Riding clubs and livery yards clear horse droppings from paved yards by hand, several times a day, among loose horses. They want an autonomous stable manure cleaning robot that sweeps the yard, carries the droppings away, empties itself on the ground at a collecting place and returns to charge from the yard's 24 V supply. It works outdoors in rain, frost, sun, dung and urine, and is hosed down.

A small farm-machinery workshop will build 25 a year. The yard's own handyman will look after them with hand tools. If one dies among the horses, two people must be able to push it away.

Horses lean on things, step on them and walk into them. The robot has to survive that, and must not hurt a leg.

| Need | Target or limit |
|---|---|
| Length; width (1.2 m gate) | at most 2,100; 1,150 mm |
| Empty mass | at most 360 kg |
| Swept width | at least 700 mm |
| Height of droppings taken in | at least 80 mm |
| Payload | 50 kg |
| Heap that it leaves and backs away from | 200 mm high |
| Uneven paving | 30 mm bump under any one wheel |
| Running time | 2.5 h at 400 W average |
| Yard cleaned per charge | 600 m² |
| Horse leaning on the highest part | 500 N downward |
| Hoof or person on top of the front | 1,000 N |
| Touching a leg | yielding material first, all round; stops before that is crushed |
| Stop functions | ISO 13849-1, PL d |
| Dead robot | can be pushed by two people |
| Build cost | at most €12,000 |

**Design reasoning**

**What the yard asks**

1. **Pace.** At 0.15 m/s and 0.70 m of fresh width, 2.5 h covers 0.15 × 0.70 × 9,000 = 945 m². That leaves a third for turning and emptying, so there is no need to go faster near horses.

2. **Energy.** 400 W × 2.5 h = 1,000 Wh. Two sealed 12 V 100 Ah lead-acid blocks hold 2,400 Wh. They weigh 61 kg, which the mass limit allows, and the cost limit favours them over lithium. They stand side by side. End to end they would add 330 mm and make the robot about 2,175 long.

**Getting dung off the ground**

3. **The pickup goes in front.** Towed behind, it would follow wheels that had already flattened the dung. Its container sits directly behind the rotor. A hopper on the chassis would need a conveyor up over the batteries.

4. **A paddle rotor throws the dung.** A belt elevator adds two rollers and a belt that clogs. Four 10 mm rubber paddles, 780 wide, sweep a 157.5 radius at 296 rpm, 4.9 m/s at the tip. Half that speed still lifts dung 0.31 m, and the ramp ends 0.245 m up. A curved deflector turns the stream toward the container's rear wall.
   - The 24 V 600 W gearmotor gives 13.5 Nm. Through 15:19 teeth that is 17 Nm, or 109 N at the tip; a 5 kg clump weighs 49 N.
   - A 30 Nm friction clutch takes the shock of a jammed stone.

**Emptying without a pit**

5. **The container's floor is a curved flap.** A flat door would be about 265 long, but at 15° of lift its rear hinge stands only 117 above the ground. The flap is a segment of 200 radius that swings rearward about its own centre, so the load's weight hardly turns it. A 1,500 N actuator on an arm of at least 74 mm gives 110 Nm.

6. **One actuator lifts the pickup.** The full pickup is estimated at 690 Nm about its pivot. 3,500 N on an arm of 199 to 220 mm gives 695 to 770 Nm, too close to an estimate to show that it lifts without the gas springs. Two gas springs take 2 × 1,090 N × 0.211 m = 460 Nm, so the skids press lightly. The actuator only pushes, and its pin floats in a slot, so the skids follow the ground and the pickup is never driven down on a foot.

**Standing and turning**

7. **Support wheels beside the container.** The load pulls 490 N × 0.59 m = 289 Nm ahead of the axle; the batteries hold back 598 N × 0.23 m = 138 Nm. Without front support the robot tips. A 110 mm castor with 40 mm trail, turning outside the flap guards, would make it about 1,230 wide. Omni wheels need no swivel room.

8. **A rocker joins them.** It swings 3° each way, so the chassis stands on three points. Its 40 mm S355 shaft sees an estimated 1,700 N × 399 mm / 6,283 mm³ = 108 MPa in its front bush with the full pickup lifted. A soft-sprung castor steadies the tail.

9. **Two driven wheels steer.** Rolling (370 kg at 5%) and dragging skids ask about 290 N, or 28 Nm a wheel. Each motor gives 0.64 × 240 × 0.5 = 77 Nm at 12.5 rpm. The 30 mm shaft runs in two UCF206 units: 1,060 N × 64 mm / 2,651 mm³ = 26 MPa, to which a sideways push adds. Two pull handles declutch the worm wheels.

**Legs, hooves and leaning horses**

10. **A soft rim with switches.** It is 62 deep at the nose. Stopping takes 5 mm to switch, 12 to react and 8 to brake, 25 in all, of the 31 that the nose gives. Ultrasonic sensors watch the corners, flanks and tail.

11. **Stops cut the power.** Two contactors in series and a safety relay serve two stop buttons, a deck switch and the rim. Only the reset button restarts the robot after a stop button.

12. **Leads cross each joint once.** One loom with a loop and a keyed plug joins chassis and control box. One 25 mm conduit runs from the box to the pickup.

**Materials and making, at 25 a year**

A €20,000 mould would add €800 to each robot in the first year, so no piece needs one.

- Chassis and rocker: S235 sheet and tube, laser-cut, folded, MIG-welded and hot-dip galvanised. Shapes stay open so that zinc drains.
- Pickup: a 304 stainless weldment, since dung and grit would scour zinc away. The front panel is galvanised sheet, screwed on so that it can be renewed. Tabs on ramp and container walls locate the cheeks for TIG welding.
- Deck, control box, chain guard and motor cover: DC01, folded and powder-coated.
- Hood: 8 mm HDPE, routed. Its 16 mm holes round 12 mm sleeves give the outermost screws, 1,110 apart, 4 mm of play. That is enough for under 30 K, less than sun on black sheet asks, so the outer holes must become slots.
- Skids, shoes, crossbar and lip: HDPE, sawn, milled or routed.
- Shafts, hubs and pins: turned. Head shells: printed nylon.
- Bought: gearmotors, actuators, gas springs, bearings, wheels, chain, batteries, switchgear and sensors.

**Assembly**

1. Weld and galvanise chassis and rocker; fit rocker, castor and, while the wheels are off, the gas springs' rear eyes.
2. Fit inner bearings, gearmotors, shafts and outer bearings. Lock set collars and inner bearings last, so that welding tolerance loads neither. Add the wheels, then lift actuator, power plate, batteries and fenders.
3. Weld the pickup; hang and shim the flap; fit skids, rotor, lip, panel, hood and chain drive.
4. Slide the pickup's lugs over the side plates, shim them and bolt from outside. Pin the actuator's rod and bolt on the springs' front eyes.
5. Fit deck and lid. Test the stops with the wheels raised.

**Service.** Four screws release the deck. Paddles slide out in slots as they wear, and shoes and lip unscrew.

**Check**

| Target | Verdict |
|---|---|
| Length, width | Met: about 1,845 over hanging leads and castor; about 1,000 over the conduit |
| Mass | Met on paper: budget 280 kg, though the pieces may add up to 320; to be weighed |
| Swept width | Met: 780 |
| Droppings | Met: 104 under the sill, 93 at four screw ends |
| Payload | Drives sized for 50 kg; whether that much dung fits is to be tested. Likely missed: 55 litres up to the fill sensor × 0.67 kg/l (a third is air) = 37 kg. Will the buyer accept more trips? |
| Heap | Lip and ramp clear 280, cheeks 246, rubber skirts 230. Flap guards outside the cheeks hang at about 130 and the support wheels run beside the heap, so a spreading heap is to be tested |
| Bump | The wheels can take it: 38 at a drive wheel, 49 at a support wheel, 35 at the castor. But the lowered pickup reaches it first. The skids' noses start at 34, since a lower one would butt against the bump, and slide up it at 21°. With the full pickup that asks about 360 N, and rolling 180 N, of the wheels' 2 × 77 Nm / 0.19 m = 810 N. Near walls and horses, though, the wheels push with 350 N at most, so there the full robot stops at such a bump; how it gets past has to be worked out. Whether such high noses press dung flat is to be tested. The cheeks, at 32, and the transponder reader, at 36, clear the bump. Between the skids, though, the lip's edge stands only 11 above the ground and the ramp 17, and behind them the flap guards hang at 20. The skids' slanted inner sides are upright and reach down to 8 on the left and to the ground on the right, so a bump that meets only them, as one in a drive wheel's path can, stops the robot. Missed there for a sharp 30 mm edge; to be tested on a rounded bump. The ramp must end above 30, with a hanging rubber lip that bends back, and the flap guards must clear the bump or yield without baring the flap. The skids' inner sides must slope up from below, as their noses do. The lip's shape has to be worked out in trials, since sweeping may suffer |
| Running time | Met with new batteries in mild weather: 42% of their rating. What frost and age leave is to be worked out |
| Yard | 945 m² before turns, emptying and the rotor's stops near people, horses and walls; to be tested |
| 500 N on the head | To be tested |
| 1,000 N on the front | Nose estimated at 160 MPa; to be tested. With the full pickup lifted, 1,000 N × 1.0 m + 690 Nm (its weight) − 460 Nm (gas springs) = about 1,230 Nm exceeds the lift actuator's 770, so a stronger one is needed |
| Soft contact | Met on paper at the nose's straight front at 0.15 m/s; the stopping distance is to be tested. Led by hand at 0.25 m/s it takes 5 + 20 + 22 = 47, and the nose gives 31: missed, so that speed must come down. Missed elsewhere: at the clipped corners the skids stand 24 to 30 beyond the rim, on the flanks skids, chain guard and support wheels reach as far out as it does, and chassis flanks and tail have none. The switched rim must stand out beyond all these and go round the chassis; 150 mm of width and 255 of length are left for it. How it passes the lift's pivot and the wheels, and how its wider corners carry a hoof, has to be worked out |
| PL d | Relay rated for it; whole circuit to be assessed |
| Pushing | Wheels declutch; effort to be tested |
| Cost | Not costed; a priced parts list must come before release. Lead-acid, sheet work and the absence of moulds serve it |
| Charging | Missed on a plain 24 V: the batteries need about 28.8 V, and the model has only a diode. A step-up charger must be added; finding the dock is to be tested |
| Rain, hosing | Not shown: the gearmotors have no sealing class. One must be set, and the robot hosed on trial |

The intake is open below the crossbar, so a foot or a child's hand can reach the paddles. Sensors rated for PL d, without the 200 mm blind zone of the present two ahead, must stop the rotor before anyone is within arm's reach and keep it still until they have gone; the distance is to be worked out and tested. Walls will stop it too, which costs sweeping time and leaves a strip along them to the broom.

Two more weak spots stay open. The lift has almost no margin if both gas springs fail; the stronger actuator must cover that too. On wet paving the tyres may not push a support roller sideways over a 3 mm edge, so the robot turns along arcs. If it still sticks in trials, it needs larger rollers.

None of the changes asked for above is in the model that follows. They and their tests hold up its release, and so does the buyer's answer on payload.

design.py (build123d, millimetres) builds the pieces and their assembly, and ends with product, the parts list, where each made piece names the folder of its shop programs. Its other words: bodies: what moves as one, the first standing still; joins: how the copies of a body hold; joints: a tree, each at 0 in the pose drawn; stops: copies that meet at the end of a range; loops: pins that close a linkage; couples: gears, screws, belts and cables; rolls: how it runs on the floor; cables: drawn only; order: each copy with the way it comes from, and how far; show: about six seconds of the product at work; along: threaded on before the wire is fixed; bends: pressed aside as the other moves; carries: the load of its use; yearly: how many are made in a year; spec: the ratings, loads, sizes and flows of such a product; drives: what moves each axis; tools: tool points with their payload. Part 1 of 6:

FILE: design.py
"""Stable manure robot: a two-wheel-steered chassis that pushes a sweeping pickup with its own container."""

from functools import cache
from math import acos, atan2, cos, degrees, hypot, radians, sin, tan

from build123d import *

# The origin lies on the floor under the drive axle; the robot drives toward -y, and +x is its left.


def polar(centre, radius, angle):
    """The point at that radius and angle from centre."""
    return centre[0] + radius * cos(radians(angle)), centre[1] + radius * sin(radians(angle))


SIDES = (1, -1)  # left, right
UP, DOWN, LEFT, RIGHT, AHEAD, BACK = (0, 0, 1), (0, 0, -1), (1, 0, 0), (-1, 0, 0), (0, -1, 0), (0, 1, 0)
CLEAR = {3: 3.4, 4: 4.5, 5: 5.5, 6: 6.6, 8: 9, 10: 11, 12: 13, 14: 15.5}  # clearance holes, ISO 273
WASHER = {5: (5.3, 10, 1), 6: (6.4, 12, 1.6), 8: (8.4, 16, 1.6), 10: (10.5, 20, 2), 12: (13, 24, 2.5)}  # ISO 7089
LOCK_WASHER = (16.6, 10.7, 2.5)  # wedge-locking pair, M10
WIDE_WASHER, DECK_WASHER = (24, 8.4, 2), (20, 6.4, 3)  # DIN 9021 M8, and a heavy one for M6
RIVET_D = {5: 7, 6: 9, 8: 11}  # bodies of flush rivet nuts
SEALED_M5, SEALED_M6 = (5, 3, 5, 14, 17), (6, 3, 5.5, 16.5, 21)  # thread, grip, thread from and to, length
OPEN_M6, OPEN_M8, THIN_M8 = (6, 4, 5.5, 12.5, 12.5), (8, 4, 6.5, 15, 15), (8, 2, 4.5, 13, 13)
FLANGED_M5, RIVET_FLANGE = (5, 1.5, 3.5, 10.5, 10.5), (10, 1.2)
GASKET_T, GASKET_SQUEEZE = 6, 2  # closed-cell foam
SEAM = 0.4  # gap at a corner of folded sheet, which is then welded shut
EDGE_BREAK = 0.3  # on the cut edges of large sheets that a hand or a muzzle meets; 0 gives a piece before it is brushed

# Chassis
BODY_X, BODY_FRONT, BODY_REAR, BODY_TOP, BODY_CORNER = 285, -270, 440, 453, 140
BASE_Z, BASE_REAR, APRON_Z = 50, 270, 145
PLATE, WALL, SKIN, LUG = 5, 3, 2, 6
INSIDE_X, FLOOR_Z = BODY_X - PLATE, BASE_Z + WALL
INNER_X, INNER_TOP, INNER_STEP = 115, 262, 52  # plates for the inner wheel bearings
SHELF_Z, SHELF_FRONT = 170, 58
TUBE, TUBE_WALL, TUBE_R, TUBE_PLAY = 40, 3, 4.5, 0.4
ANCHOR = (0, 95)  # centre of the lift actuator's cross tube
BEARER_Y, BEARER_W, MOUNT_X, MOUNT_H = (-235, -22), 30, 95, 15
DRAINS, DRAIN_D = [(x, y) for x in (-200, 0, 200) for y in (-195, 235)], 14
PORT_W, PORT_Z = 70, (112, 225)  # opening for the lift actuator
SEAL_T, SEAL_SLIT, SEAL_Z, SEAL_SCREWS = 3, 18, (109, 240), [(x, z) for x in (-48, 48) for z in (122, 215)]
READER_Y, READER_SCREW_X, READER_LEAD = -120, 90, (60, -120)
CONTACT_X, CONTACT_Z, CONTACT_SCREW = 240, 100, 24
SOCKET_Z = 322
DECK_SWITCH, DECK_SWITCH_SCREW, DECK_SWITCH_T = (-240, 425), 11, 16
VENT_Y, VENT_D = 50, 6  # the batteries' degassing hoses
TOW_EYES, TOW_EYE_D = ((-410, 86), (295, 100)), 22  # for towing and lifting, in the support arms and the side plates
RELEASE_X, RELEASE_Z = 175, 122  # the handles that declutch the wheels
REAR_SONAR_X, REAR_SONAR_Z = 225, 275

# Wheels
AXLE, TYRE_D, TYRE_W, TRACK = (0, 190), 380, 90, 740
SHAFT_D, SHAFT_X, COLLAR_D, SHAFT_THREAD = 30, (72, 374), 36, 24
KEY_W, KEY_H, KEY_SEAT, KEYWAY, WHEEL_KEY = 8, 7, 4, 3.3, 40  # DIN 6885 A
UCF_HOLES, UCF_FLANGE, UCF_RING = 83, 13, (2, 40)  # UCF206
WELD_NUT_PILOT = 12.5  # DIN 929 M10
UCF_BOLTS = [(a * UCF_HOLES / 2, b * UCF_HOLES / 2) for a in SIDES for b in SIDES]
GEARBOX_X, GEARBOX_W, HOLLOW_W = 210, 100, 110
SET_COLLAR = (45, 16)  # DIN 705 A 30; it holds the gearbox, and the shaft is free to slide in the inner bearing until that is locked
COLLAR_X = (GEARBOX_X + HOLLOW_W / 2, BODY_X + UCF_RING[0])
GEARBOX_BOLTS = [polar((0, 0), 42.5, a) for a in range(0, 360, 90)]
WORM_Y, MOTOR_Z, BRAKE_Z, ENCODER_Z = -55, 285, 405, 435
TORQUE_EYE, TORQUE_BUSH = (-150, 150), (25, 30)
DISC_T = 1.5
HUB_X, HUB_D, HUB_FLANGE, HUB_PILOT = BODY_X + UCF_RING[1] + DISC_T, 52, (125, 12), (60, 6)
HUB_L, HUB_KEY_X = TRACK / 2 - HUB_X, 350
WHEEL_BOLTS = [polar((0, 0), 50, a) for a in range(45, 360, 90)]  # 4 x M12 on PCD 100
RIM_D, RIM_T = 203, 3
CASTER_Y, CASTER_D, CASTER_TRAIL, CASTER_PLATE = 380, 110, 40, 4  # its wheel has room to rise 35 under fork and rear wall
CASTER_BOLTS = [(a * 105 / 2, CASTER_Y + b * 80 / 2) for a in SIDES for b in SIDES]  # caster plate 105 x 80

# Rocker: it carries both support wheels and swings about y, so that the chassis stands on three points
BEAM, BEAM_TUBE, ROCK = (-335, 82), 50, 3  # its centre and size, and its swing each way: 24 at the wheels
ROCK_STOP = (BEAM[0] + 11, round(BEAM[1] + BEAM_TUBE / 2 + BODY_X * tan(radians(ROCK))))  # tip of each side plate's nose
ARM_X, ARM_T = 430, 12
SUPPORT, SUPPORT_HUB = (-690, 100), 40
ROLLER_D, ROLLERS, ROLLER_X = 50, 16, 27  # the support wheel's rollers, and their middle from its arm
SCRAPER_AT, SCRAPER_GAP, SCRAPER_R, SCRAPER_W = -14, 3, (92, 122), 47
ROCKER_D, ROCKER_COLLAR, ROCKER_PLAY, ROCKER_THREAD = 40, (46, 8), 0.5, 27
ROCKER_TUBE, ROCKER_TUBE_L, ROCKER_BUSH, ROCKER_FLANGE = (50, 4), 190, (44, 18), (52, 2)
ROCKER_Y = BEAM[0] + BEAM_TUBE / 2 + ROCKER_COLLAR[1] + ROCKER_FLANGE[1]  # the tube's front end
ROCKER_END = ROCKER_Y + ROCKER_TUBE_L + ROCKER_FLANGE[1] + ROCKER_PLAY
BRACKET_Y, BRACKET_TOP = -145, 112

# Fenders, deck and control box
FENDER_X, FENDER_Y, FENDER_TOP, FENDER_EDGE = 460, (-280, 290), 432, 16
SKIRT_X, SKIRT_Y, SKIRT_Z, SKIRT_LIP = 445, (-270, 280), 290, 42
FENDER_MID, SKIRT_HALF = sum(FENDER_Y) / 2, (SKIRT_Y[1] - SKIRT_Y[0]) / 2
SKIRT_LAP, LAP_SCREW = (401, 425), (413, 302)  # each end plate laps over the skirt's return, and a screw holds its lower corner
SKIRT_SLOT_Z, FENDER_FLANGE_Z, TYRE_NOTCH = 385, 376, (70, 394)  # the upper screws are reached through the skirt's slots
FENDER_SCREWS = [(FENDER_MID + y, SKIRT_SLOT_Z) for y in (-185, -115, 115, 185)] + [(FENDER_MID + y, 312) for y in (-250, 250)]
DECK_X, DECK_FRONT, DECK_REAR, DECK_CORNER, DECK_EDGE, DECK_SKIRT = 305, -295, BODY_REAR + SKIN, 137, 462, 22
PLATEAU_X, PLATEAU_Y, PLATEAU_Z = 140, (-182, 205), 508
TONGUE_X, TONGUE_Z = 80, 395
FRONT_SLOPE = degrees(atan2(PLATEAU_Z - DECK_EDGE, PLATEAU_Y[0] - DECK_FRONT))
DECK_SCREW_X, DECK_SCREW_Y, TONGUE_SCREWS = 183, -252, [(x, 420) for x in (-60, 60)]
LEDGE_X, FRAME_Z, FRAME_LAP = DECK_SCREW_X + 22, BODY_TOP + GASKET_T - GASKET_SQUEEZE, 13  # the bulkhead's ledge and the deck's sealing frame
DECK_PLAY, DECK_HOLE = (3, 5), 12  # the deck is drawn against the rear wall; play beside the ledge and ahead of the bulkhead
BOX_X, BOX_Y, BOX_T, LID_TOP, LID_H, LID_LAP = 138, (-180, 203), 1.5, 650, 18, 3
BOX_TOP = LID_TOP - BOX_T - GASKET_T + GASKET_SQUEEZE
BOX_SCREWS = [(x, y) for x in (-112, 112) for y in (-82, 178)]
BOX_WAY, SOCKET_D, SOCKET_H, PLUG_Z = (0, -125), 50, 24, 468  # the connector between deck and chassis
ISOLATOR, ISOLATOR_SCREW, RESET, LAMP, EARTHS = (-58, 562), 32, (44, 564), (44, 533), [(72, 594), (72, 533)]
REAR_STOP, SIDE_STOP = (-70, 595), (20, 585)
BREATHER_XS, BREATHER_Z, BREATHER_D = range(-100, 27, 14), 605, 4
KNOB_TURN, KNOB_SHAFT = -35, (6, 16)  # square, and its length
CONDUIT, HEAD_LEAD = (168, 552), (45, 590)
LID_POST, LID_SCREWS = (-55, 130), [(y, 637) for y in (-110, 130)]
CHANNEL_W, CHANNEL_H, CHANNEL_Y = 70, 15, (-160, 185)  # stiffens the lid under the head
BOARD_PLATE_T, BOARD_PLATE_Z, BOARD_PLATE = 4, PLATEAU_Z + BOX_T + 10, (125, -95, 190)
BOARD_TOP = BOARD_PLATE_Z + BOARD_PLATE_T
POST_D, POST_THREAD, POST_L = 14, 16, LID_TOP - BOX_T - BOARD_TOP
BOARD, BOARD_SIZE, BOARD_R, BOARD_T, BOARD_STAND = (-25, -22), (160, 110), 3, 1.6, 8
BOARD_PLUGS = {"supply": (-56, -45), "lift": (-26, -45), "drivers": (14, -46), "reader": (32, -46), "lamp": (52, -46),
               "flap": (-52, 45), "pickup": (-18, 46), "computer": (20, 46), "safety": (46, 46)}
BOARD_HOLES = [(a * (BOARD_SIZE[0] / 2 - 5), b * (BOARD_SIZE[1] / 2 - 5)) for a in (1, 0, -1) for b in SIDES]

# Head
HEAD, HEAD_TILT, HEAD_L, HEAD_H, HEAD_WALL = (45, -15, 684), 6, 280, 44, 3.5
HEAD_W, HANDLE_W, NECK_Y = 106, 70, (100, 140)
HEAD_SCREWS = [(s * x, y) for x, y in ((38, 22), (22, 150), (22, 255)) for s in SIDES]
HEAD_RIB_X, HEAD_RIB_T, HEAD_RIB_Y = 18, 3, (124, 255)
FOOT_SCREWS, INSERT, INSERT_TOP = [(HEAD[0] + s * 18, y) for y in (28, 102) for s in SIDES], (7, 12), 688
RECEIVER_Y, RECEIVER_SCREWS, RECEIVER_Z = 80, [(x, 80) for x in (-38, 38)], -10
KNOB_Y, KEYPAD_Y = 175, (122, 258)
HEAD_WAY_Z, HEAD_WAY_D = -7, 8
TAIL_Y, TAIL_SLOT = 250, (16, 3)  # the keypad's tail goes in under its own adhesive
INTERFACE_Y, INTERFACE_L = 220, 48  # the board that reads keypad and knob
INTERFACE_SCREWS = [(x, INTERFACE_Y) for x in (-10, 10)]

# Batteries and power plate
BATTERY, BATTERY_PLAY, TRAY_RIB, BATTERY_Y = (172, 330, 220), 4, 5, 230
TRAY_T, TRAY_FLOOR, TIE_X, CLAMP_W, CLAMP_H = 20, 8, 196, 44, 22
TRAY_POCKET = ((BATTERY[0] + BATTERY_PLAY) / 2, (BATTERY[1] + BATTERY_PLAY) / 2)
BATTERY_X, TIE_L = TRAY_POCKET[0] + TRAY_RIB / 2, 270
BATTERY_Z = SHELF_Z + PLATE + TRAY_FLOOR
BATTERY_TOP = BATTERY_Z + BATTERY[2]
PAD_T, PAD_SQUEEZE = 4, 0.6
CLAMP_Z = BATTERY_TOP + PAD_T - PAD_SQUEEZE
POWER_T, POWER_Z, POWER_PLATE = 4, INNER_TOP + LUG + MOUNT_H, (148, -260, 45)
POWER_TOP = POWER_Z + POWER_T
MOUNTS = [(s * MOUNT_X, y) for s in SIDES for y in BEARER_Y]
FOOT_T = 4  # every bought unit stands on two feet of this thickness
# name: centre, (length, width, height), turned by
POWER_UNITS = {"Wheel driver": ((0, -52), (140, 90, 35), 0), "Rotor driver": ((-108, -150), (90, 60, 30), 90),
               "Branch fuses": ((0, -130), (90, 44, 30), 0), "Main fuse": ((122, -140), (100, 36, 30), 90),
               "Contactor-1": ((38, -210), (58, 58, 66), 90), "Contactor-2": ((-38, -210), (58, 58, 66), 90),
               "Charge diode": ((124, -12), (56, 32, 26), 90), "Terminal block": ((-124, -20), (96, 44, 36), 90)}
BOX_UNITS = {"Computer": ((35, 135), (110, 90, 45), 0), "Converter": ((95, -15), (64, 44, 24), 90),
             "Safety relay": ((35, 62), (110, 45, 70), 0)}

# Pickup housing
PIVOT, ROTOR, FLAP = (-325, 355), (-975, 160), (-560, 250)
LIFT_RANGE, DUMP_LIFT, FLAP_RANGE = (-3, 25), 15, 80
CHEEK_X, CHEEK_T, CHEEK_LOW, CHEEK_R, NOSE_Y = 401, 4, 32, 185, -1195
CHEEK_OUT = CHEEK_X + CHEEK_T
HOOD_Z, HOOD_T, HOOD_REAR, HOOD_STEP = 387, 8, -375, (-408, -852)
HOOD_TOP = HOOD_Z + HOOD_T
TUBE_Z, REAR_TUBE_Y, CROSS_WALL = HOOD_Z - TUBE / 2, HOOD_REAR - TUBE / 2, 4
TUBE_WAY, TUBE_WAY_D = (REAR_TUBE_Y - 1, TUBE_Z), 26  # cable way through the rear tube
HOOD_SLEEVE, HOOD_HOLE = 12, 16  # the screws clamp sleeves, and the polyethylene has room to grow in the sun
EDGE_X, EDGE_FRONT, EDGE_CLIP, EDGE_TAIL, EDGE_D, EDGE_BEND = 480, -1339, (340, -1170), (-525, 432, -395), 22, 45
EDGE_JOINT, EDGE_Z = -1120, HOOD_Z + 1
EDGE_DEPTH, EDGE_WEB, EDGE_FLANGE = (62, 34), 16, (13, 2.5)  # soft depth ahead of the band, at the nose and on the flanks; height; its carrier
BAND_T, BAND_FRONT, HOOD_SEAM, HOOD_GAP = 4, EDGE_FRONT - EDGE_D / 2 + EDGE_DEPTH[0], -1228, 1.5
RAIL_X, RAIL, RAIL_T = 197, 30, 4
REAR_RAIL = (ROTOR[0] + TUBE / 2, REAR_TUBE_Y - TUBE / 2)
NOSE_TUBE_Y, NOSE_WALL, NOSE_ACCESS = NOSE_Y + TUBE / 2, 2, 16  # the panel's screws are reached through this tube
RIB_XS, RIB_TIP, RIB_H, RIB_WAY = [s * x for x in (40, 165, 295) for s in SIDES], -1272, 33, (-1232, 367)
NOSE_TUBE_BOLTS, REAR_RAIL_BOLTS, FRONT_TUBE_BOLTS, REAR_TUBE_BOLTS = (RAIL_X, -RAIL_X), (-887, -587), (-366, 366), (0, 147)
COVER_SCREWS, SADDLE_X, SADDLE_H, LEAD_WAY = (-370, -270), 189, 10, (-356, 389)
BAND_BOLTS = [(s * x, y) for x, y in ((425, -975), (415, -1178), (340, -1266), (265, -1266), (RAIL_X, -1243)) for s in SIDES]
BAND_BOLTS += [(0, -1266), (-436, -905), (-436, -1057), (436, -1140), (436, -855), (436, -562)]
HOOD_BOLTS = BAND_BOLTS + [(x, ROTOR[0]) for x in FRONT_TUBE_BOLTS] + [(x, REAR_TUBE_Y) for x in REAR_TUBE_BOLTS]
HOOD_BOLTS += [(x, NOSE_TUBE_Y) for x in NOSE_TUBE_BOLTS] + [(s * RAIL_X, y) for s in SIDES for y in REAR_RAIL_BOLTS]
HOOD_HOLES = HOOD_BOLTS + [(x, REAR_TUBE_Y) for x in (*COVER_SCREWS, SADDLE_X)]
GUSSET_X, GUSSET_Y, GUSSET_H, GUSSET_NOTCH = 440, (-1125, -990), 42, -1057
PANEL_T, PANEL_R, PANEL_ARC, PANEL_SCREW_Z = 1.5, 175, 65, (141, 370)
PANEL_TOP_SCREWS, PANEL_LOW_SCREWS = (-320, -100, 100, 320), range(-369, 370, 123)
WASH_HOLE = (-1040, 260)  # in the right cheek, shut by a screw
SILL_Y, SILL, SILL_T, STRIP_W, STRIP_T = ROTOR[0] - PANEL_R, 50, 4, 24, 3
BAR_Y, BAR_Z, BAR_T, BAR_X, BAR_EAR, BAR_R = -1222, 108, 20, (-425, 490), -1095, 14
SILL_SCREWS, SKID_TOP_SCREWS = [(x, -1178) for x in (-350, -120, 120, 350)], [(460, -1185), (460, -1120)]
SKID_REAR, SKID_BOLTS, SKID_THREAD = -1012, [(-1085, 48), (-1042, 48)], 32
WEDGE_W, WEDGE_H, WEDGE_TIP, WEDGE_POINT, WEDGE_FLARE = 85, 76, (-1222, 34), 8, -1105
SHOE_T, SHOE_Y, SHOE_NOSE, SHOE_RECESS, SHOE_THREAD = 12, -1164, 42, 5, 24  # the skids' wearing soles; the nose rises at 16 degrees, and the skid's own at 21
SHOE_SCREWS = [(60, -1105), (60, -1030)]  # from the cheek, and along it
SKID_W, SKID_NOSE, SKID_CLIP = BAR_X[1] - CHEEK_OUT, 34, (36, 70)
RUBBER_T, SIDE_SKIRT_Y, SIDE_SKIRT_Z, SKIRT_SCREWS = 5, (-1006, -786), (2, 58), [(y, 45) for y in (-986, -896, -806)]
RAMP_R, RAMP_SLOPES, RAMP_TOP, RAMP_SHELF = 169, (28, 68), 245, (20, 62)  # the shelf that carries the lip, from and to
DEFLECTOR, DEFLECTOR_R, DEFLECTOR_SLOPES, DEFLECTOR_T = (-660, 200), 180, (45, 10), 1.5
TAB_W, TAB_PLAY = 24, 0.4  # ramp and container walls stand in slots of the cheeks
LIP_T, LIP_BEVEL, LIP_SPAN, LIP_HEM, LIP_HOLE, LIP_STRIP, LIP_SCREWS = 8, 6.5, (-12, 57), 44, 8, (16, 4), range(-360, 361, 144)
STRIPPER_H, STRIPPER_SCREWS = 25, (-300, -100, 100, 300)
FLAP_R, FLAP_ARC, FLAP_LAP, FLAP_GAP = 200, (-58, 25), 3, 2.5  # angles from straight down; the floor laps under both walls
FLAP_CRANK, FLAP_TUBE, FLAP_TUBE_AT = (100, 55), (40, 20, 2), -52
CRANK_W, CRANK_END, CRANK_BLEND = 70, 15, 30  # the crank is wide, since the actuator pulls beside it and twists it
FLAP_GUARD_T, FLAP_GUARD_R, FLAP_GUARD_BOLTS = 3, (230, 210), [(-770, 160), (-690, 215), (-395, 332)]
FLAP_GUARD_TOP = [(-378, 348), (-465, 348), (-478, 303), (-620, 303), (-660, 248), (-700, 240), (-788, 175), (-788, 150)]
SHROUD, SHROUD_X, SHROUD_SCREWS = [(-988, 217), (-948, 217), (-475, 282), (-475, 370), (-988, 370)], 425, [(-938, 353), (-668, 272)]
DUCT, DUCT_L, DUCTS = (20, 10, 1.5), 200, [(-555, 376), (-805, 376), (-1090, 362)]  # they carry the leads along the left cheek
BUSH_D, BUSH_BORE, BUSH_FLANGE, SLEEVE_D, SLEEVE_BORE, SLEEVE_HEAD, END_PLAY = 24, 20.1, (34, 2.8), 19.85, 12.2, (32, 3), 0.8
SHIM, SHIM_T, SHIM_PLAY = (28, 20.2), 3, 0.4  # a pack of 0 to 6 is chosen at assembly, and the sleeve is long enough for any
LUG_GAP = SHIM_T + SHIM_PLAY + BUSH_FLANGE[1]
SLEEVE_L = LUG_GAP + LUG + SHIM_T + END_PLAY
SECTOR_X, PIVOT_LUG_X = CHEEK_OUT + LUG_GAP + LUG / 2, BODY_X + LUG_GAP + LUG / 2
PIN_D, PIN_HOLE, CLIP_D, CLIP_T, CLIP_GROOVE, EYE_W = 11.95, 12.3, 9, 1.1, 1.15, 24  # DIN 6799 size 9
FORK_X, FLOAT = EYE_W / 2 + 0.5 + LUG / 2, 24
PIN_GRIP = 2 * FORK_X + LUG + END_PLAY
LIFT_EYES, LIFT_TUBE, EYE_BUSH = ((-40, 135), (-345, 135)), 40, 14
SPRING_X, SPRING_EYES, SPRING_EYE_W, SPRING_SLEEVE = 304.5, ((-60, 118), (-350, 145)), 14, (12, 8.4, 15)  # the gas springs that relieve the skids
SPRING_SPACER = 12  # under the rear eye
FLAP_EYES, FLAP_ACTUATOR_X = ((-957, 305), polar(FLAP, *FLAP_CRANK)), 444
STUD_D, STUD_SPIGOT, STUD_PAD = 20, (11.8, 3.5), (70, 8)
PULSE_SENSOR, FILL_SENSOR = (-968, 232), (-705, 270)
SONARS, SONAR_SCREW = [(s * x, y, s * turn) for x, y, turn in ((100, -1245, 0), (350, -1228, 50)) for s in SIDES], 26  # ahead and over each skid's tip
SONAR_SCREWS = [polar((x, y), s * SONAR_SCREW, turn) for x, y, turn in SONARS for s in SIDES]
FLANK_SONAR, FLANK_SONAR_SCREW, FLANK_SONAR_TURN = (-430, 318), 18, 25

# Rotor and its chain drive
ROTOR_R, DRUM_D, DRUM_WALL, DRUM_X, PADDLE_X = 157.5, 60, 3, 355, 390
PADDLES, PADDLE_T, PADDLE_ROOT, CARRIER_T, CARRIER_R = range(45, 360, 90), 10, 54, 3, 85
PADDLE_SCREW_R, PADDLE_SCREWS = 72, range(-360, 361, 180)
PLUG_L, BOSS_D, BOSS_L, CROSS_PIN_X, CROSS_PIN_D = 22, 45, 35, 376, 8
JOURNAL_D, JOURNAL_X, JOURNAL_ENDS, ROTOR_KEY = 25, 338, (441, 475), 28
UCFL_HOLES, UCFL_FLANGE, UCFL_RING = 99, 13, (2, 36)  # UCFL205
CHAIN_PITCH, TEETH, CHAIN_X, CENTRES, CHAIN_SLOPE = 12.7, (15, 19), 455, 514, 36  # chain 08B-1, 98 links
PITCH_R = [CHAIN_PITCH / 2 / sin(radians(180 / z)) for z in TEETH]
MOTOR = polar(ROTOR, CENTRES, CHAIN_SLOPE)
MOTOR_BOLTS, MOTOR_PILOT = [polar((0, 0), 42.5, a) for a in range(45, 360, 90)], 60
DRIVE_X, SPACER_D = 420, 20
GUARD_X, GUARD_HALF, GUARD_Y, GUARD_Z = 490, 70, (-1045, -510), (82, 506)
STANDOFF_D, STANDOFF_L = 16, GUARD_X - SKIN - DRIVE_X - PLATE
SHROUD_OUT = CHEEK_OUT + STANDOFF_L + SKIN
TENSIONER_D, TENSIONER_BORE, TENSIONER_L, TENSIONER_TRAVEL, LINK_H = 25, 16.5, 39, 48, 11.8
TENSIONER_SLEEVE = (16, TENSIONER_L + 1)
COVER_X, COVER_R = (-414, -185), 80
COVER_WAY, COVER_WAY_D, JUNCTION = (-290, 428), 22, (-320, -442)


def on_chain(along, across=0):
    """A point of the side view, measured from the rotor toward its motor, and across that line."""
    return polar(polar(ROTOR, along, CHAIN_SLOPE), across, CHAIN_SLOPE + 90)


def on_ramp(along, under=0):
    """A point of the side view, measured up the plane of the ramp's shelf from where it is nearest to the rotor."""
    return polar(polar(ROTOR, RAMP_R + under, RAMP_SLOPES[0] - 90), along, RAMP_SLOPES[0])


def feet(unit):
    """The two screws of a bought unit on its plate."""
    centre, size, turn = unit
    return [polar(centre, s * (size[0] / 2 + 8), turn) for s in SIDES]


UCFL_BOLTS = [on_chain(s * UCFL_HOLES / 2) for s in SIDES]
GUARD_SCREWS, DRIVE_BOLTS = [on_chain(112, -15), on_chain(340, -15)], [on_chain(150, 44), on_chain(408, -42)]
TENSIONER = on_chain(CENTRES / 2, sum(PITCH_R) / 2 + LINK_H / 2 + TENSIONER_D / 2)  # on the slack run of a new chain


# Features that the pieces are built from


def at(x, y, z, way=UP, across=None):
    """A place whose z axis points that way."""
    return Location(Plane((x, y, z), x_dir=across, z_dir=way))


def outward(side, x, point, way=1):
    """A place at a point of the side view, x from the middle on that side; its z points out (way -1: in), its y up."""
    return at(side * x, *point, (side * way, 0, 0), (0, side * way, 0))


def shifted(point, by):
    return point[0] + by[0], point[1] + by[1]


def outline(*corners, mode=Mode.ADD):
    """Adds a closed outline to the sketch; a third number rounds that corner."""
    face = Face(Wire.make_polygon([c[:2] for c in corners]))
    for c in corners:
        if len(c) > 2:
            face = face.fillet_2d(c[2], [face.vertices().sort_by_distance((*c[:2], 0))[0]])
    add(face, mode=mode)


def mirrored(*corners):
    """Corners of one half, followed by their mirror images in x."""
    return [*corners, *[(-c[0], *c[1:]) for c in corners[::-1]]]


def holes(d, *points):
    with Locations(*points):
        Circle(d / 2, mode=Mode.SUBTRACT)


def window(centre, w, h, r):
    with Locations(centre):
        RectangleRounded(w, h, r, mode=Mode.SUBTRACT)


def slot(centre, w, length, angle=0):
    with Locations(centre):
        SlotCenterToCenter(length, w, rotation=angle, mode=Mode.SUBTRACT)


def beside(line, by):
    """The open line of points, moved that far to its left."""
    ways = [(Vector(*b) - Vector(*a)).normalized() for a, b in zip(line, line[1:])]
    normals = [Vector(-w.Y, w.X) for w in ways]
    return [tuple(Vector(*p) + (m + n) * (by / (1 + m.dot(n))))[:2] for p, m, n in zip(line, normals[:1] + normals, normals + normals[-1:])]


def bent_section(line, t, r):
    """Adds the section of a bent sheet to the sketch: one face on the line, the metal to its left, inside radius r."""
    other = beside(line, t)
    left = [(b[0] - a[0]) * (c[1] - b[1]) > (b[1] - a[1]) * (c[0] - b[0]) for a, b, c in zip(line, line[1:], line[2:])]
    near = [(*p, r + t * turn) for p, turn in zip(line[1:], left)]
    far = [(*p, r + t * (not turn)) for p, turn in zip(other[1:], left)]
    outline(line[0], *near, line[-1], other[-1], *far[::-1], other[0])


def folded_sheet(t, r, faces, bends, relief=0):
    """Adds a folded sheet, given by the corners of its outside faces (anticlockwise from outside).
    bends: the pairs of faces that a bend joins; where other faces meet there is a seam, and a face that no bend reaches is left out.
    relief shortens each bend at both ends."""
    faces = [[Vector(*c) for c in face] for face in faces]
    edges = [list(zip(face, face[1:] + face[:1])) for face in faces]
    normals = [sum((a.cross(b) for a, b in rim), Vector()).normalized() for rim in edges]
    flats, joints, kept = [], {}, {i for bend in bends for i in bend}
    for i, rim in enumerate(edges):
        insets = []
        for k, (a, b) in enumerate(rim):
            j = next((j for j, other in enumerate(edges) if (b, a) in other), i)
            angle, convex = normals[i].get_angle(normals[j]), normals[i].cross(normals[j]).dot(b - a) > 0
            if (i, j) in bends or (j, i) in bends:
                joints[i, j] = k, angle, convex
                inset = (r + t * convex) * tan(radians(angle / 2))
            else:
                inset = (i != j) * (t * tan(radians(angle / 2)) + (j in kept) * SEAM / 2)
            insets.append((normals[i].cross(b - a).normalized(), inset))
        flats.append([p + (m * (u - v * m.dot(n)) + n * (v - u * m.dot(n))) / (1 - m.dot(n) ** 2)
                      for p, (m, u), (n, v) in zip(faces[i], insets[-1:] + insets, insets)])
    solids = [Solid.extrude(Face(Wire.make_polygon(flat)), -t * n) for i, (flat, n) in enumerate(zip(flats, normals)) if i in kept]
    for i, j in bends:
        (k, angle, convex), m, n = joints[i, j], joints[j, i][0], normals[i]
        a, b, d, c = flats[i][k], flats[i][(k + 1) % len(flats[i])], flats[j][m], flats[j][(m + 1) % len(flats[j])]
        way = (b - a).normalized()
        a, b = a + way * (max(0, (c - a).dot(way)) + relief), b + way * (min(0, (d - b).dot(way)) - relief)
        axis = Axis(a - n * (r + t), way) if convex else Axis(a + n * r, -way)
        solids.append(Solid.revolve(Face(Wire.make_polygon([a, b, b - t * n, a - t * n])), angle, axis))
    add(solids[0].fuse(*solids[1:], tol=1e-4))


def pan(t, corners, depth, relief=0):
    """Adds a sheet whose edges are folded by depth along the normal of its inside."""
    walls = [[b, a, tuple(Vector(*a) + depth), tuple(Vector(*b) + depth)] for a, b in zip(corners, corners[1:] + corners[:1])]
    folded_sheet(t, t, [corners, *walls], [(0, k + 1) for k in range(len(walls))], relief)


def break_edges(sheet, t, size, free=lambda edge: not edge.is_closed):
    """Chamfers the free cut edges of a sheet of that thickness, on both of its sides: as a rule, all but its round holes."""
    if size:
        normals = {}
        for face in sheet.faces():
            for edge in face.edges():
                normals.setdefault(edge, []).append(face.normal_at(edge @ 0.5))
        chamfer([edge for edge, n in normals.items() if n[0].dot(n[-1]) < 0.5 and abs(edge.length - t) > 0.01 and free(edge)], size)


def straight(edge):
    """The edges of a folded sheet's flats; the short ones in its corners lie in the seams."""
    return edge.geom_type == GeomType.LINE and edge.length > 5


def turned(*profile, mode=Mode.ADD):
    """Adds what the profile (radius, z) sweeps about z."""
    with BuildSketch(Plane.XZ) as section:
        outline(*profile)
    revolve(section.sketch, Axis.Z, mode=mode)


def block(xs, ys, zs, r=0, mode=Mode.ADD):
    """Adds a box between the given limits; r rounds its upright edges."""
    with BuildSketch(Plane.XY.offset(zs[0])) as plan:
        outline(*[(x, y, r)[:3 if r else 2] for x, y in ((xs[0], ys[0]), (xs[1], ys[0]), (xs[1], ys[1]), (xs[0], ys[1]))])
    extrude(plan.sketch, amount=zs[1] - zs[0], mode=mode)


def boss(d, length, *places):
    """Adds a cylinder that stands on each place."""
    with Locations(*places):
        Cylinder(d / 2, length, align=(Align.CENTER, Align.CENTER, Align.MIN))


def bore(d, depth, *places):
    """Cuts a hole down from each place."""
    with Locations(*places):
        Cylinder(d / 2, depth, align=(Align.CENTER, Align.CENTER, Align.MAX), mode=Mode.SUBTRACT)


def tapped(d, depth, *places):
    """Cuts a blind thread down from each place, with the tap drill running three pitches on to its point."""
    pitch = {6: 1, 8: 1.25, 10: 1.5}[d]
    core = round(d - pitch + 0.01, 1)
    bore(d, depth, *places)
    bore(core, depth + 3 * pitch, *places)
    with Locations(*[p * Pos(0, 0, -depth - 3 * pitch) for p in places]):
        Cone(0, core / 2, 0.3 * core, align=(Align.CENTER, Align.CENTER, Align.MAX), mode=Mode.SUBTRACT)


def countersunk(d, depth, *places, deeper=0):
    """Cuts a clearance hole with a seat for an ISO 10642 head, flush or that much deeper."""
    r = 1.12 * d + deeper
    bore(CLEAR[d], depth, *places)
    with Locations(*places):
        Cone(0, r, r, align=(Align.CENTER, Align.CENTER, Align.MAX), mode=Mode.SUBTRACT)


def key_seat(shaft_d, z, length, w=KEY_W, depth=KEY_SEAT):
    """Cuts a DIN 6885 seat into the +y side of a shaft along z."""
    with BuildSketch(Plane((0, shaft_d / 2 - depth, z), x_dir=UP, z_dir=BACK)) as seat:
        SlotOverall(length, w)
    extrude(seat.sketch, amount=depth, mode=Mode.SUBTRACT)


def keyed_bore(d, zs, w=KEY_W, deep=KEYWAY):
    """Cuts a bore along z with a DIN 6885 keyway on its +y side."""
    bore(d, zs[1] - zs[0], at(0, 0, zs[1]))
    block((-w / 2, w / 2), (0, d / 2 + deep), zs, mode=Mode.SUBTRACT)


def box_tube(length, wall, w=TUBE, h=TUBE):
    """Adds a square or rectangular tube along x."""
    with BuildSketch(Plane.YZ) as section:
        RectangleRounded(w, h, TUBE_R + wall - TUBE_WALL)
        RectangleRounded(w - 2 * wall, h - 2 * wall, TUBE_R - TUBE_WALL, mode=Mode.SUBTRACT)
    extrude(section.sketch, amount=length / 2, both=True)


def strip(length, width, t, hole, xs, y=0, edge_break=0):
    """A flat strip along x, on z = 0, with a row of holes."""
    with BuildPart() as p:
        with BuildSketch():
            RectangleRounded(length, width, 2)
            holes(hole, *[(x, y) for x in xs])
        extrude(amount=t)
        break_edges(p.part, t, edge_break)
    return p.part


def ring(d, hole, t):
    with BuildPart() as p:
        with BuildSketch():
            Circle(d / 2)
            holes(hole, (0, 0))
        extrude(amount=t)
    return p.part


# Chassis: one MIG weldment, hot-dip galvanised


def make_side_plate(edge_break=EDGE_BREAK):
    """Its upper nose carries the pickup; the lower one is the rocker's stop."""
    with BuildPart() as p:
        with BuildSketch(Plane.YZ):
            (y, z), (tip, stop) = TOW_EYES[1], ROCK_STOP
            outline((BODY_FRONT, BASE_Z), (BASE_REAR, BASE_Z), (y + 26, z - 20, 24), (y + 26, z + 26, 24), (BASE_REAR, z + 26, 6),
                    (BASE_REAR, BODY_TOP), (BODY_FRONT, BODY_TOP), (BODY_FRONT, PIVOT[1] + 32, 6),
                    (PIVOT[0] - 26, PIVOT[1] + 26, 24), (PIVOT[0] - 26, PIVOT[1] - 22, 22), (BODY_FRONT, PIVOT[1] - 65, 10),
                    (BODY_FRONT, stop + 50, 10), (tip, stop + 14, 6), (tip, stop, 2), (BODY_FRONT, stop, 6))
            holes(SLEEVE_BORE, PIVOT)
            holes(COLLAR_D + 8, AXLE)
            holes(CLEAR[10], TORQUE_EYE)
            holes(CLEAR[8], SPRING_EYES[0])
            holes(TOW_EYE_D, TOW_EYES[1])
            holes(WELD_NUT_PILOT + 0.2, *[shifted(AXLE, b) for b in UCF_BOLTS])
            holes(5, *FENDER_SCREWS)
        extrude(amount=PLATE / 2, both=True)
        break_edges(p.part, PLATE, edge_break)
    return p.part


def make_inner_plate():
    with BuildPart() as p:
        with BuildSketch(Plane.YZ):
            outline((BODY_FRONT + WALL, FLOOR_Z), (BASE_REAR - 25, FLOOR_Z), (BASE_REAR - 25, SHELF_Z), (INNER_STEP, SHELF_Z),
                    (INNER_STEP, INNER_TOP, 5), (BODY_FRONT + WALL, INNER_TOP))
            holes(COLLAR_D + 8, AXLE)
            holes(WELD_NUT_PILOT + 0.2, *[shifted(AXLE, b) for b in UCF_BOLTS])
            window(ANCHOR, TUBE + TUBE_PLAY, TUBE + TUBE_PLAY, TUBE_R)
            window((-160, 182), 160, 110, 20)  # cable way
            window((145, 108), 150, 66, 20)
        extrude(amount=PLATE / 2, both=True)
    return p.part


def make_floor_pan(edge_break=EDGE_BREAK):
    with BuildPart() as p:
        with BuildSketch(Plane.YZ):
            bent_section([(BODY_FRONT, BASE_Z), (BASE_REAR, BASE_Z), (BASE_REAR, SHELF_Z)], WALL, WALL)
        extrude(amount=INSIDE_X, both=True)
        bore(DRAIN_D, WALL, *[at(*q, FLOOR_Z) for q in (*DRAINS, READER_LEAD)])
        bore(VENT_D + 2, WALL, *[at(s * BATTERY_X, VENT_Y, FLOOR_Z) for s in SIDES])
        bore(RIVET_D[5], WALL, *[at(s * READER_SCREW_X, READER_Y, FLOOR_Z) for s in SIDES])
        bore(12.5, WALL, *[at(s * RELEASE_X, BASE_REAR, RELEASE_Z, BACK) for s in SIDES])
        bore(20.5, WALL, *[at(s * CONTACT_X, BASE_REAR, CONTACT_Z, BACK) for s in SIDES])
        bore(RIVET_D[5], WALL, *[at(s * CONTACT_X, BASE_REAR, CONTACT_Z + k * CONTACT_SCREW, BACK) for s in SIDES for k in SIDES])
        break_edges(p.part, WALL, edge_break, lambda edge: not edge.is_closed or round(2 * edge.radius) in (DRAIN_D, VENT_D + 2))
    return p.part


def on_deck(x, y, under=0):
    """A place on the deck's front slope, or that far under it."""
    return Pos(x, y, DECK_EDGE + (y - DECK_FRONT) * tan(radians(FRONT_SLOPE))) * Rot(FRONT_SLOPE, 0, 0) * Pos(0, 0, -under)


def make_bulkhead(edge_break=EDGE_BREAK):
    ledge_end = tuple(on_deck(0, DECK_SCREW_Y + 16, SKIN).position)[1:]
    knee = BODY_FRONT, ledge_end[1] - (ledge_end[0] - BODY_FRONT) * tan(radians(FRONT_SLOPE))
    with BuildPart() as p:
        with BuildSketch(Plane.YZ):
            bent_section([ledge_end, knee, (BODY_FRONT, FLOOR_Z)], WALL, WALL)
        extrude(amount=INSIDE_X, both=True)
        with BuildSketch(Plane.XZ.offset(-BODY_FRONT)):
            for s in SIDES:
                outline((s * LEDGE_X, BODY_TOP, 3), (s * BODY_X, BODY_TOP), (s * BODY_X, PLATEAU_Z), (s * LEDGE_X, PLATEAU_Z))
            with Locations((0, sum(PORT_Z) / 2)):
                RectangleRounded(PORT_W, PORT_Z[1] - PORT_Z[0], 10)
        extrude(amount=-50, mode=Mode.SUBTRACT)
        bore(ROCKER_TUBE[0] + TUBE_PLAY, WALL, at(0, BODY_FRONT, BEAM[1], AHEAD))
        bore(RIVET_D[6], WALL, *[on_deck(s * DECK_SCREW_X, DECK_SCREW_Y, SKIN) for s in SIDES])
        bore(RIVET_D[5], WALL, *[at(x, BODY_FRONT, z, AHEAD) for x, z in SEAL_SCREWS])
        bore(CLEAR[4], WALL, *[at(DECK_SWITCH[0] + s * DECK_SWITCH_SCREW, BODY_FRONT, DECK_SWITCH[1], AHEAD) for s in SIDES])
        break_edges(p.part, WALL, edge_break)
    return p.part


REAR_LINE = mirrored((BODY_X, BASE_REAR), (BODY_X, BODY_REAR - BODY_CORNER), (BODY_X - BODY_CORNER, BODY_REAR))
REAR_SONAR_PLACES = [at(s * REAR_SONAR_X, min(BODY_REAR, BODY_REAR - BODY_CORNER + BODY_X - abs(s) * REAR_SONAR_X), REAR_SONAR_Z, (s, 1, 0)) for s in (1, 0, -1)]


def make_rear_wall(edge_break=EDGE_BREAK):
    with BuildPart() as p:
        with BuildSketch(Plane.XY.offset(APRON_Z)):
            bent_section(REAR_LINE, WALL, WALL)
        extrude(amount=BODY_TOP - APRON_Z)
        bore(RIVET_D[6], WALL, *[at(x, BODY_REAR, z, BACK) for x, z in TONGUE_SCREWS])
        bore(22.3, WALL, at(0, BODY_REAR, SOCKET_Z, BACK))
        bore(18.4, WALL, *REAR_SONAR_PLACES)
        break_edges(p.part, WALL, edge_break)
    return p.part


def make_shelf():
    wall = beside(REAR_LINE, WALL)
    with BuildPart() as p:
        with BuildSketch():
            outline(*mirrored((INSIDE_X, SHELF_FRONT), (INSIDE_X, wall[1][1] + PLATE - WALL), (*wall[2], 10)))
            holes(CLEAR[8], *CASTER_BOLTS)
            holes(8, *[(s * TIE_X, BATTERY_Y) for s in SIDES])
            for s in SIDES:
                window((s * 88, 165), 140, 150, 20)
                window((s * 240, 165), 50, 150, 20)
        extrude(amount=PLATE)
    return p.part


def make_anchor_tube():
    with BuildPart() as p:
        box_tube(2 * (INNER_X + 2 * PLATE), TUBE_WALL)
    return p.part


def make_anchor_lug():
    (y, z), front, top = LIFT_EYES[0], ANCHOR[0] - TUBE / 2, ANCHOR[1] + TUBE / 2
    with BuildPart() as p:
        with BuildSketch(Plane.YZ):
            outline((front, top - 34), (front, top), (front + 34, top), (front + 34, top + 8), (y + 10, z + 19, 16), (y - 19, z + 19, 16), (y - 19, z - 14, 16))
            holes(PIN_HOLE, (y, z))
        extrude(amount=LUG / 2, both=True)
    return p.part


def make_rocker_tube():
    """Along z from its front end, with a seat for a bush in each end."""
    outer, hole, seat, deep, end = ROCKER_TUBE[0] / 2, ROCKER_TUBE[0] / 2 - ROCKER_TUBE[1], ROCKER_BUSH[0] / 2, ROCKER_BUSH[1], ROCKER_TUBE_L
    with BuildPart() as p:
        turned((seat + 0.5, 0), (outer, 0), (outer, end), (seat + 0.5, end), (seat, end - 0.5), (seat, end - deep - 0.5), (hole, end - deep - 1.5),
               (hole, deep + 1.5), (seat, deep + 0.5), (seat, 0.5))
    return p.part


def make_rocker_bracket():
    """Holds the rocker tube's rear end between the inner plates; its clipped corners let the floor drain."""
    with BuildPart() as p:
        with BuildSketch(Plane.XZ):
            outline(*mirrored((INNER_X - 15, FLOOR_Z), (INNER_X, FLOOR_Z + 15), (INNER_X, BRACKET_TOP)))
            holes(ROCKER_TUBE[0] + TUBE_PLAY, (0, BEAM[1]))
        extrude(amount=PLATE / 2, both=True)
    return p.part


def make_bearer():
    return strip(2 * (INNER_X + 3 * PLATE), BEARER_W, LUG, 6, (-MOUNT_X, MOUNT_X))


def make_port_seal():
    """A diaphragm that hugs the actuator's tube; its slit lets the tube swing up."""
    with BuildPart() as p:
        with BuildSketch():
            with Locations((0, sum(SEAL_Z) / 2)):
                RectangleRounded(PORT_W + 52, SEAL_Z[1] - SEAL_Z[0], 8)
            holes(LIFT_TUBE - 1, (0, LIFT_EYES[0][1]))
            slot((0, LIFT_EYES[0][1] + (LIFT_TUBE + SEAL_SLIT) / 2), SEAL_T, SEAL_SLIT, 90)
            holes(CLEAR[5], *SEAL_SCREWS)
        extrude(amount=SEAL_T)
    return p.part


# Rocker: one MIG weldment, hot-dip galvanised


def make_beam():
    with BuildPart() as p:
        box_tube(2 * (ARM_X + ARM_T + PLATE), TUBE_WALL, BEAM_TUBE, BEAM_TUBE)
        chamfer(p.faces().filter_by(Axis.X).edges(), EDGE_BREAK)
        bore(ROCKER_D, BEAM_TUBE, at(0, BEAM_TUBE / 2, 0, BACK))
    return p.part


def make_rocker_shaft():
    """Along z, with its collar on z = 0; the stub is welded into both walls of the beam, and the journal is 40 h9 for the bushes."""
    r, stub, (collar, high) = ROCKER_D / 2 - 0.02, ROCKER_D / 2 - 0.15, ROCKER_COLLAR
    start, end = -BEAM_TUBE - PLATE, ROCKER_END - BEAM[0] - BEAM_TUBE / 2
    with BuildPart() as p:
        turned((0, start), (stub - 1, start), (stub, start + 1), (stub, 0), (collar / 2, 0), (collar / 2, high), (r, high), (r, end - 1), (r - 1, end), (0, end))
        tapped(10, ROCKER_THREAD, at(0, 0, end))
    return p.part


def make_support_arm(edge_break=EDGE_BREAK):
    (y, z), (wheel_y, wheel_z), half = BEAM, SUPPORT, BEAM_TUBE / 2 + ARM_T
    with BuildPart() as p:
        with BuildSketch(Plane.YZ):
            outline((y + half, z - half, 12), (y + half, z + half, 12), (wheel_y - 24, wheel_z + 22, 20), (wheel_y - 24, wheel_z - 22, 20), (y - 45, z - half, 60))
            window(BEAM, BEAM_TUBE + TUBE_PLAY, BEAM_TUBE + TUBE_PLAY, TUBE_R)
            holes(12, SUPPORT)
            holes(TOW_EYE_D, TOW_EYES[0])
        extrude(amount=ARM_T / 2, both=True)
        break_edges(p.part, ARM_T, edge_break)
    return p.part


def make_wheel_scraper():
    """Stands out from the arm along x and takes the dung off the rollers as they rise; y is measured from the wheel's axis."""
    with BuildPart() as p:
        with BuildSketch():
            outline((0, SCRAPER_R[0]), (SCRAPER_W, SCRAPER_R[0]), (SCRAPER_W, SCRAPER_R[1], 12), (0, SCRAPER_R[1]))
            holes(ROLLER_D + 2 * SCRAPER_GAP, (ROLLER_X, SUPPORT[1] - ROLLER_D / 2))
        extrude(amount=PLATE / 2, both=True)
    return p.part


# Wheel drive


def make_stub_shaft():
    """Along z, with the robot's middle at z = 0; 30 h6 for the UCF206 units, the gearbox and the hub."""
    (a, d), (b, c), r = SHAFT_X, COLLAR_X, SHAFT_D / 2 - 0.01
    with BuildPart() as p:
        turned((0, a), (r - 1, a), (r, a + 1), (r, b), (COLLAR_D / 2 - 0.5, b), (COLLAR_D / 2, b + 0.5), (COLLAR_D / 2, c - 0.5),
               (COLLAR_D / 2 - 0.5, c), (r, c), (r, d - 1), (r - 1, d), (0, d))
        tapped(10, SHAFT_THREAD, at(0, 0, d))
        for z in (GEARBOX_X, HUB_KEY_X):
            key_seat(SHAFT_D, z, WHEEL_KEY)
    return p.part


def make_wheel_hub():
    r, flange, pilot, end = SHAFT_D / 2 + 0.01, HUB_FLANGE[0] / 2, HUB_PILOT[0] / 2 - 0.05, HUB_L + HUB_PILOT[1]
    back = HUB_L - HUB_FLANGE[1]
    with BuildPart() as p:
        turned((r + 1, 0), (HUB_D / 2 - 1, 0), (HUB_D / 2, 1), (HUB_D / 2, back), (flange - 1, back), (flange, back + 1), (flange, HUB_L - 1),
               (flange - 1, HUB_L), (pilot, HUB_L), (pilot, end - 1), (pilot - 1, end), (r + 1, end), (r, end - 1), (r, 1))
        keyed_bore(SHAFT_D, (0, end))
        bore(12, HUB_FLANGE[1], *[at(*b, HUB_L) for b in WHEEL_BOLTS])
    return p.part


def sleeve(d, hole, length):
    with BuildPart() as p:
        turned((hole / 2, 0), (d / 2 - 0.5, 0), (d / 2, 0.5), (d / 2, length - 0.5), (d / 2 - 0.5, length), (hole / 2, length))
    return p.part


def make_wrap_disc():
    """Keeps hay and hair from the bearing's seal."""
    return ring(140, SHAFT_D + 0.3, DISC_T)

def make_end_washer():
    return ring(46, CLEAR[10], PLATE)


def make_torque_arm():
    with BuildPart() as p:
        with BuildSketch(Plane.YZ):
            y, z = TORQUE_EYE[0] - AXLE[0], TORQUE_EYE[1] - AXLE[1]
            outline((52, -56, 20), (52, 56, 20), (-25, 56, 30), (y - 26, z + 16, 18), (y - 26, z - 26, 22), (-60, -56, 60))
            holes(56, (0, 0))
            holes(CLEAR[8], *GEARBOX_BOLTS)
            holes(TORQUE_BUSH[0], (y, z))
        extrude(amount=PLATE / 2, both=True)
    return p.part


# Fenders, deck, control box and head


def make_fender_top(edge_break=EDGE_BREAK):
    """The left one; the right one is the same, turned about z."""
    (x0, x1), y, low = (BODY_X, FENDER_X), (FENDER_Y[1] - FENDER_Y[0]) / 2, FENDER_TOP - FENDER_EDGE
    a, b, c, d = [(u, v, FENDER_TOP) for u, v in ((x0, -y), (x1, -y), (x1, y), (x0, y))]
    flange_end = SKIRT_HALF - SKIRT_LIP - 2
    edges = [[v, u, (*u[:2], low), (*v[:2], low)] for u, v in ((a, b), (b, c), (c, d))]
    with BuildPart() as p:
        folded_sheet(SKIN, SKIN, [[a, b, c, d], *edges, [a, d, (*d[:2], FENDER_FLANGE_Z), (*a[:2], FENDER_FLANGE_Z)]], [(0, k) for k in (1, 2, 3, 4)])
        for s in SIDES:  # room for the end plates' lips
            block((x0, x0 + 3 * SKIN), sorted((s * flange_end, s * y)), (FENDER_FLANGE_Z, FENDER_TOP), mode=Mode.SUBTRACT)
        with BuildSketch(Plane.YZ.offset(x0)):  # the flange passes over the tyre
            outline(*mirrored((TYRE_NOTCH[0] + 18, FENDER_FLANGE_Z), (*TYRE_NOTCH, 10)))
        extrude(amount=SKIN, mode=Mode.SUBTRACT)
        bore(CLEAR[5], SKIN, *[at(x0 + SKIN, v - FENDER_MID, z, LEFT) for v, z in FENDER_SCREWS if z > FENDER_FLANGE_Z])
        break_edges(p.part, SKIN, edge_break, straight)
    return p.part


def make_fender_skirt(edge_break=EDGE_BREAK):
    y = SKIRT_HALF - SKIN
    with BuildPart() as p:
        with BuildSketch(Plane.XY.offset(SKIRT_Z)):
            bent_section([(SKIRT_LAP[0], -y), (SKIRT_X, -y), (SKIRT_X, y), (SKIRT_LAP[0], y)], SKIN, SKIN)
        extrude(amount=FENDER_TOP - SKIN - SKIRT_Z)
        with BuildSketch(Plane.YZ.offset(SKIRT_X)):
            outline((-85, SKIRT_Z), (85, SKIRT_Z), (20, SKIRT_SLOT_Z, 12), (-20, SKIRT_SLOT_Z, 12))  # notch over the hub
            with Locations((-150, SKIRT_SLOT_Z), (150, SKIRT_SLOT_Z)):
                SlotOverall(100, 16)
        extrude(amount=-SKIN, mode=Mode.SUBTRACT)
        bore(CLEAR[5], SKIN, *[at(LAP_SCREW[0], s * y, LAP_SCREW[1], (0, s, 0)) for s in SIDES])
        break_edges(p.part, SKIN, edge_break)
    return p.part


def make_left_fender_end():
    """On the left as one faces the skirt from outside."""
    with BuildPart() as p:
        with BuildSketch(Plane.XY.offset(SKIRT_Z)):
            bent_section([(BODY_X, SKIRT_LIP - SKIRT_HALF), (BODY_X, -SKIRT_HALF), (SKIRT_LAP[1], -SKIRT_HALF)], SKIN, SKIN)
        extrude(amount=FENDER_TOP - SKIN - SKIRT_Z)
        bore(CLEAR[5], SKIN, at(LAP_SCREW[0], -SKIRT_HALF, LAP_SCREW[1], AHEAD))
        bore(CLEAR[5], SKIN, *[at(BODY_X + SKIN, v - FENDER_MID, z, LEFT) for v, z in FENDER_SCREWS if z < FENDER_FLANGE_Z and v < FENDER_MID])
    return p.part


def make_right_fender_end():
    with BuildPart() as p:
        add(make_left_fender_end())
        mirror(about=Plane.XZ, mode=Mode.REPLACE)
    return p.part


def hipped(bends):
    """Adds the part of the hipped deck that these bends join; its three parts are welded along the hips.
    Faces: 0 the plateau, 1 to 6 the slopes from the front round the left side, 7 to 12 their skirts."""
    a, b, b2, a2 = mirrored((PLATEAU_X, PLATEAU_Y[0], PLATEAU_Z), (PLATEAU_X, PLATEAU_Y[1], PLATEAU_Z))
    rim = mirrored((DECK_X, DECK_FRONT, DECK_EDGE), (DECK_X, DECK_REAR - DECK_CORNER, DECK_EDGE), (DECK_X - DECK_CORNER, DECK_REAR, DECK_EDGE))
    c, d, e, e2, d2, c2 = rim
    slopes = [[a, a2, c2, c], [b, a, c, d], [b, d, e], [b2, b, e, e2], [b2, e2, d2], [a2, b2, d2, c2]]
    skirts = [[v, u, (*u[:2], DECK_EDGE - DECK_SKIRT), (*v[:2], DECK_EDGE - DECK_SKIRT)] for u, v in zip(rim[-1:] + rim, rim)]
    skirts[3][3:3] = [(TONGUE_X, DECK_REAR, TONGUE_Z), (-TONGUE_X, DECK_REAR, TONGUE_Z)]
    folded_sheet(SKIN, SKIN, [[a, b, b2, a2], *slopes, *skirts], bends)


def deck_rim(edge):
    """The lower edges of skirt and tongue; the others are welded and dressed."""
    return not edge.is_closed and edge.center().Z < DECK_EDGE - DECK_SKIRT + SEAM


def make_deck(edge_break=EDGE_BREAK):
    with BuildPart() as p:
        hipped([(0, 1), (0, 4), (1, 7), (4, 10)])
        bore(DECK_HOLE, SKIN, *[on_deck(s * DECK_SCREW_X, DECK_SCREW_Y) for s in SIDES], *[at(x, DECK_REAR, z, BACK) for x, z in TONGUE_SCREWS])
        bore(8.7, SKIN, *[at(*q, PLATEAU_Z) for q in BOX_SCREWS])  # clinch nuts M6
        bore(SOCKET_D + 1.5, SKIN, at(*BOX_WAY, PLATEAU_Z))
        break_edges(p.part, SKIN, edge_break, deck_rim)
    return p.part


def make_left_deck_side(edge_break=EDGE_BREAK):
    with BuildPart() as p:
        hipped([(2, 3), (2, 8), (3, 9)])
        break_edges(p.part, SKIN, edge_break, deck_rim)
    return p.part


def make_right_deck_side(edge_break=EDGE_BREAK):
    with BuildPart() as p:
        add(make_left_deck_side(edge_break))
        mirror(about=Plane.YZ, mode=Mode.REPLACE)
    return p.part


def deck_ring(t, play, tab=False):
    """The ring between the deck's skirt and the body's opening; in front it passes the bulkhead's ledge."""
    skirt = beside(mirrored((DECK_X, DECK_FRONT), (DECK_X, DECK_REAR - DECK_CORNER), (DECK_X - DECK_CORNER, DECK_REAR)), SKIN)
    inside, front = beside(REAR_LINE, FRAME_LAP), BODY_FRONT + 2 * WALL
    with BuildPart() as p:
        with BuildSketch():
            outline(*mirrored((skirt[0][0], DECK_FRONT + SKIN, 3), *skirt[1:3]))
            outline(*mirrored((LEDGE_X + play[0], BODY_FRONT - play[1]), (LEDGE_X + play[0], front), (inside[0][0], front, 5), *inside[1:3]), mode=Mode.SUBTRACT)
            if tab:  # presses the deck switch
                with Locations((DECK_SWITCH[0], front)):
                    RectangleRounded(30, 2 * DECK_SWITCH_T, 4)
        extrude(amount=t)
    return p.part


def make_deck_frame():
    return deck_ring(SKIN, DECK_PLAY, tab=True)


def make_deck_gasket():
    """It stands out beyond the frame, as a lip that lies against the bulkhead."""
    return deck_ring(GASKET_T, (0.5, 0.3))


STOP_PLACES = [at(REAR_STOP[0], BOX_Y[1], REAR_STOP[1], BACK), outward(1, BOX_X, SIDE_STOP)]


def make_control_box(edge_break=EDGE_BREAK):
    with BuildPart() as p:
        pan(BOX_T, mirrored((BOX_X, BOX_Y[1], PLATEAU_Z), (BOX_X, BOX_Y[0], PLATEAU_Z)), Vector(0, 0, BOX_TOP - PLATEAU_Z))
        bore(CLEAR[6], BOX_T, *[at(*q, PLATEAU_Z, DOWN) for q in BOX_SCREWS])
        bore(SOCKET_D + 0.5, BOX_T, at(*BOX_WAY, PLATEAU_Z, DOWN))
        bore(22.3, BOX_T, *[at(x, BOX_Y[0], z, AHEAD) for x, z in (ISOLATOR, RESET)], *STOP_PLACES)
        bore(BREATHER_D, BOX_T, *[at(x, BOX_Y[0], BREATHER_Z, AHEAD) for x in BREATHER_XS])
        bore(12.3, BOX_T, at(LAMP[0], BOX_Y[0], LAMP[1], AHEAD), at(HEAD_LEAD[0], BOX_Y[1], HEAD_LEAD[1], BACK))
        bore(CLEAR[4], BOX_T, *[at(ISOLATOR[0], BOX_Y[0], ISOLATOR[1] + s * ISOLATOR_SCREW, AHEAD) for s in SIDES])
        bore(CLEAR[5], BOX_T, *[at(x, BOX_Y[0], z, AHEAD) for x, z in EARTHS])
        bore(25.3, BOX_T, at(-BOX_X, *CONDUIT, RIGHT))
        bore(RIVET_D[5], BOX_T, *[outward(s, BOX_X, q) for s in SIDES for q in LID_SCREWS])
        break_edges(p.part, BOX_T, edge_break, straight)
    return p.part


def make_box_lid(edge_break=EDGE_BREAK):
    x, ys = BOX_X + LID_LAP, (BOX_Y[0] - LID_LAP, BOX_Y[1] + LID_LAP)
    with BuildPart() as p:
        pan(BOX_T, mirrored((x, ys[0], LID_TOP), (x, ys[1], LID_TOP)), Vector(0, 0, -LID_H))
        bore(CLEAR[8], BOX_T, at(*LID_POST, LID_TOP))
        bore(CLEAR[6], BOX_T, *[at(*q, LID_TOP) for q in FOOT_SCREWS])
        bore(CLEAR[5], BOX_T, *[outward(s, x, q) for s in SIDES for q in LID_SCREWS])
        break_edges(p.part, BOX_T, edge_break, straight)
    return p.part


def make_lid_channel():
    """Carries a horse's push on the head to the lid's ends; it hangs below z = 0."""
    with BuildPart() as p:
        with BuildSketch(Plane.XZ.offset(-CHANNEL_Y[0])):
            bent_section(mirrored((CHANNEL_W / 2, -CHANNEL_H), (CHANNEL_W / 2, 0)), SKIN, SKIN)
        extrude(amount=CHANNEL_Y[0] - CHANNEL_Y[1])
        bore(CLEAR[6], SKIN, *[at(x - HEAD[0], y, 0) for x, y in FOOT_SCREWS])
    return p.part
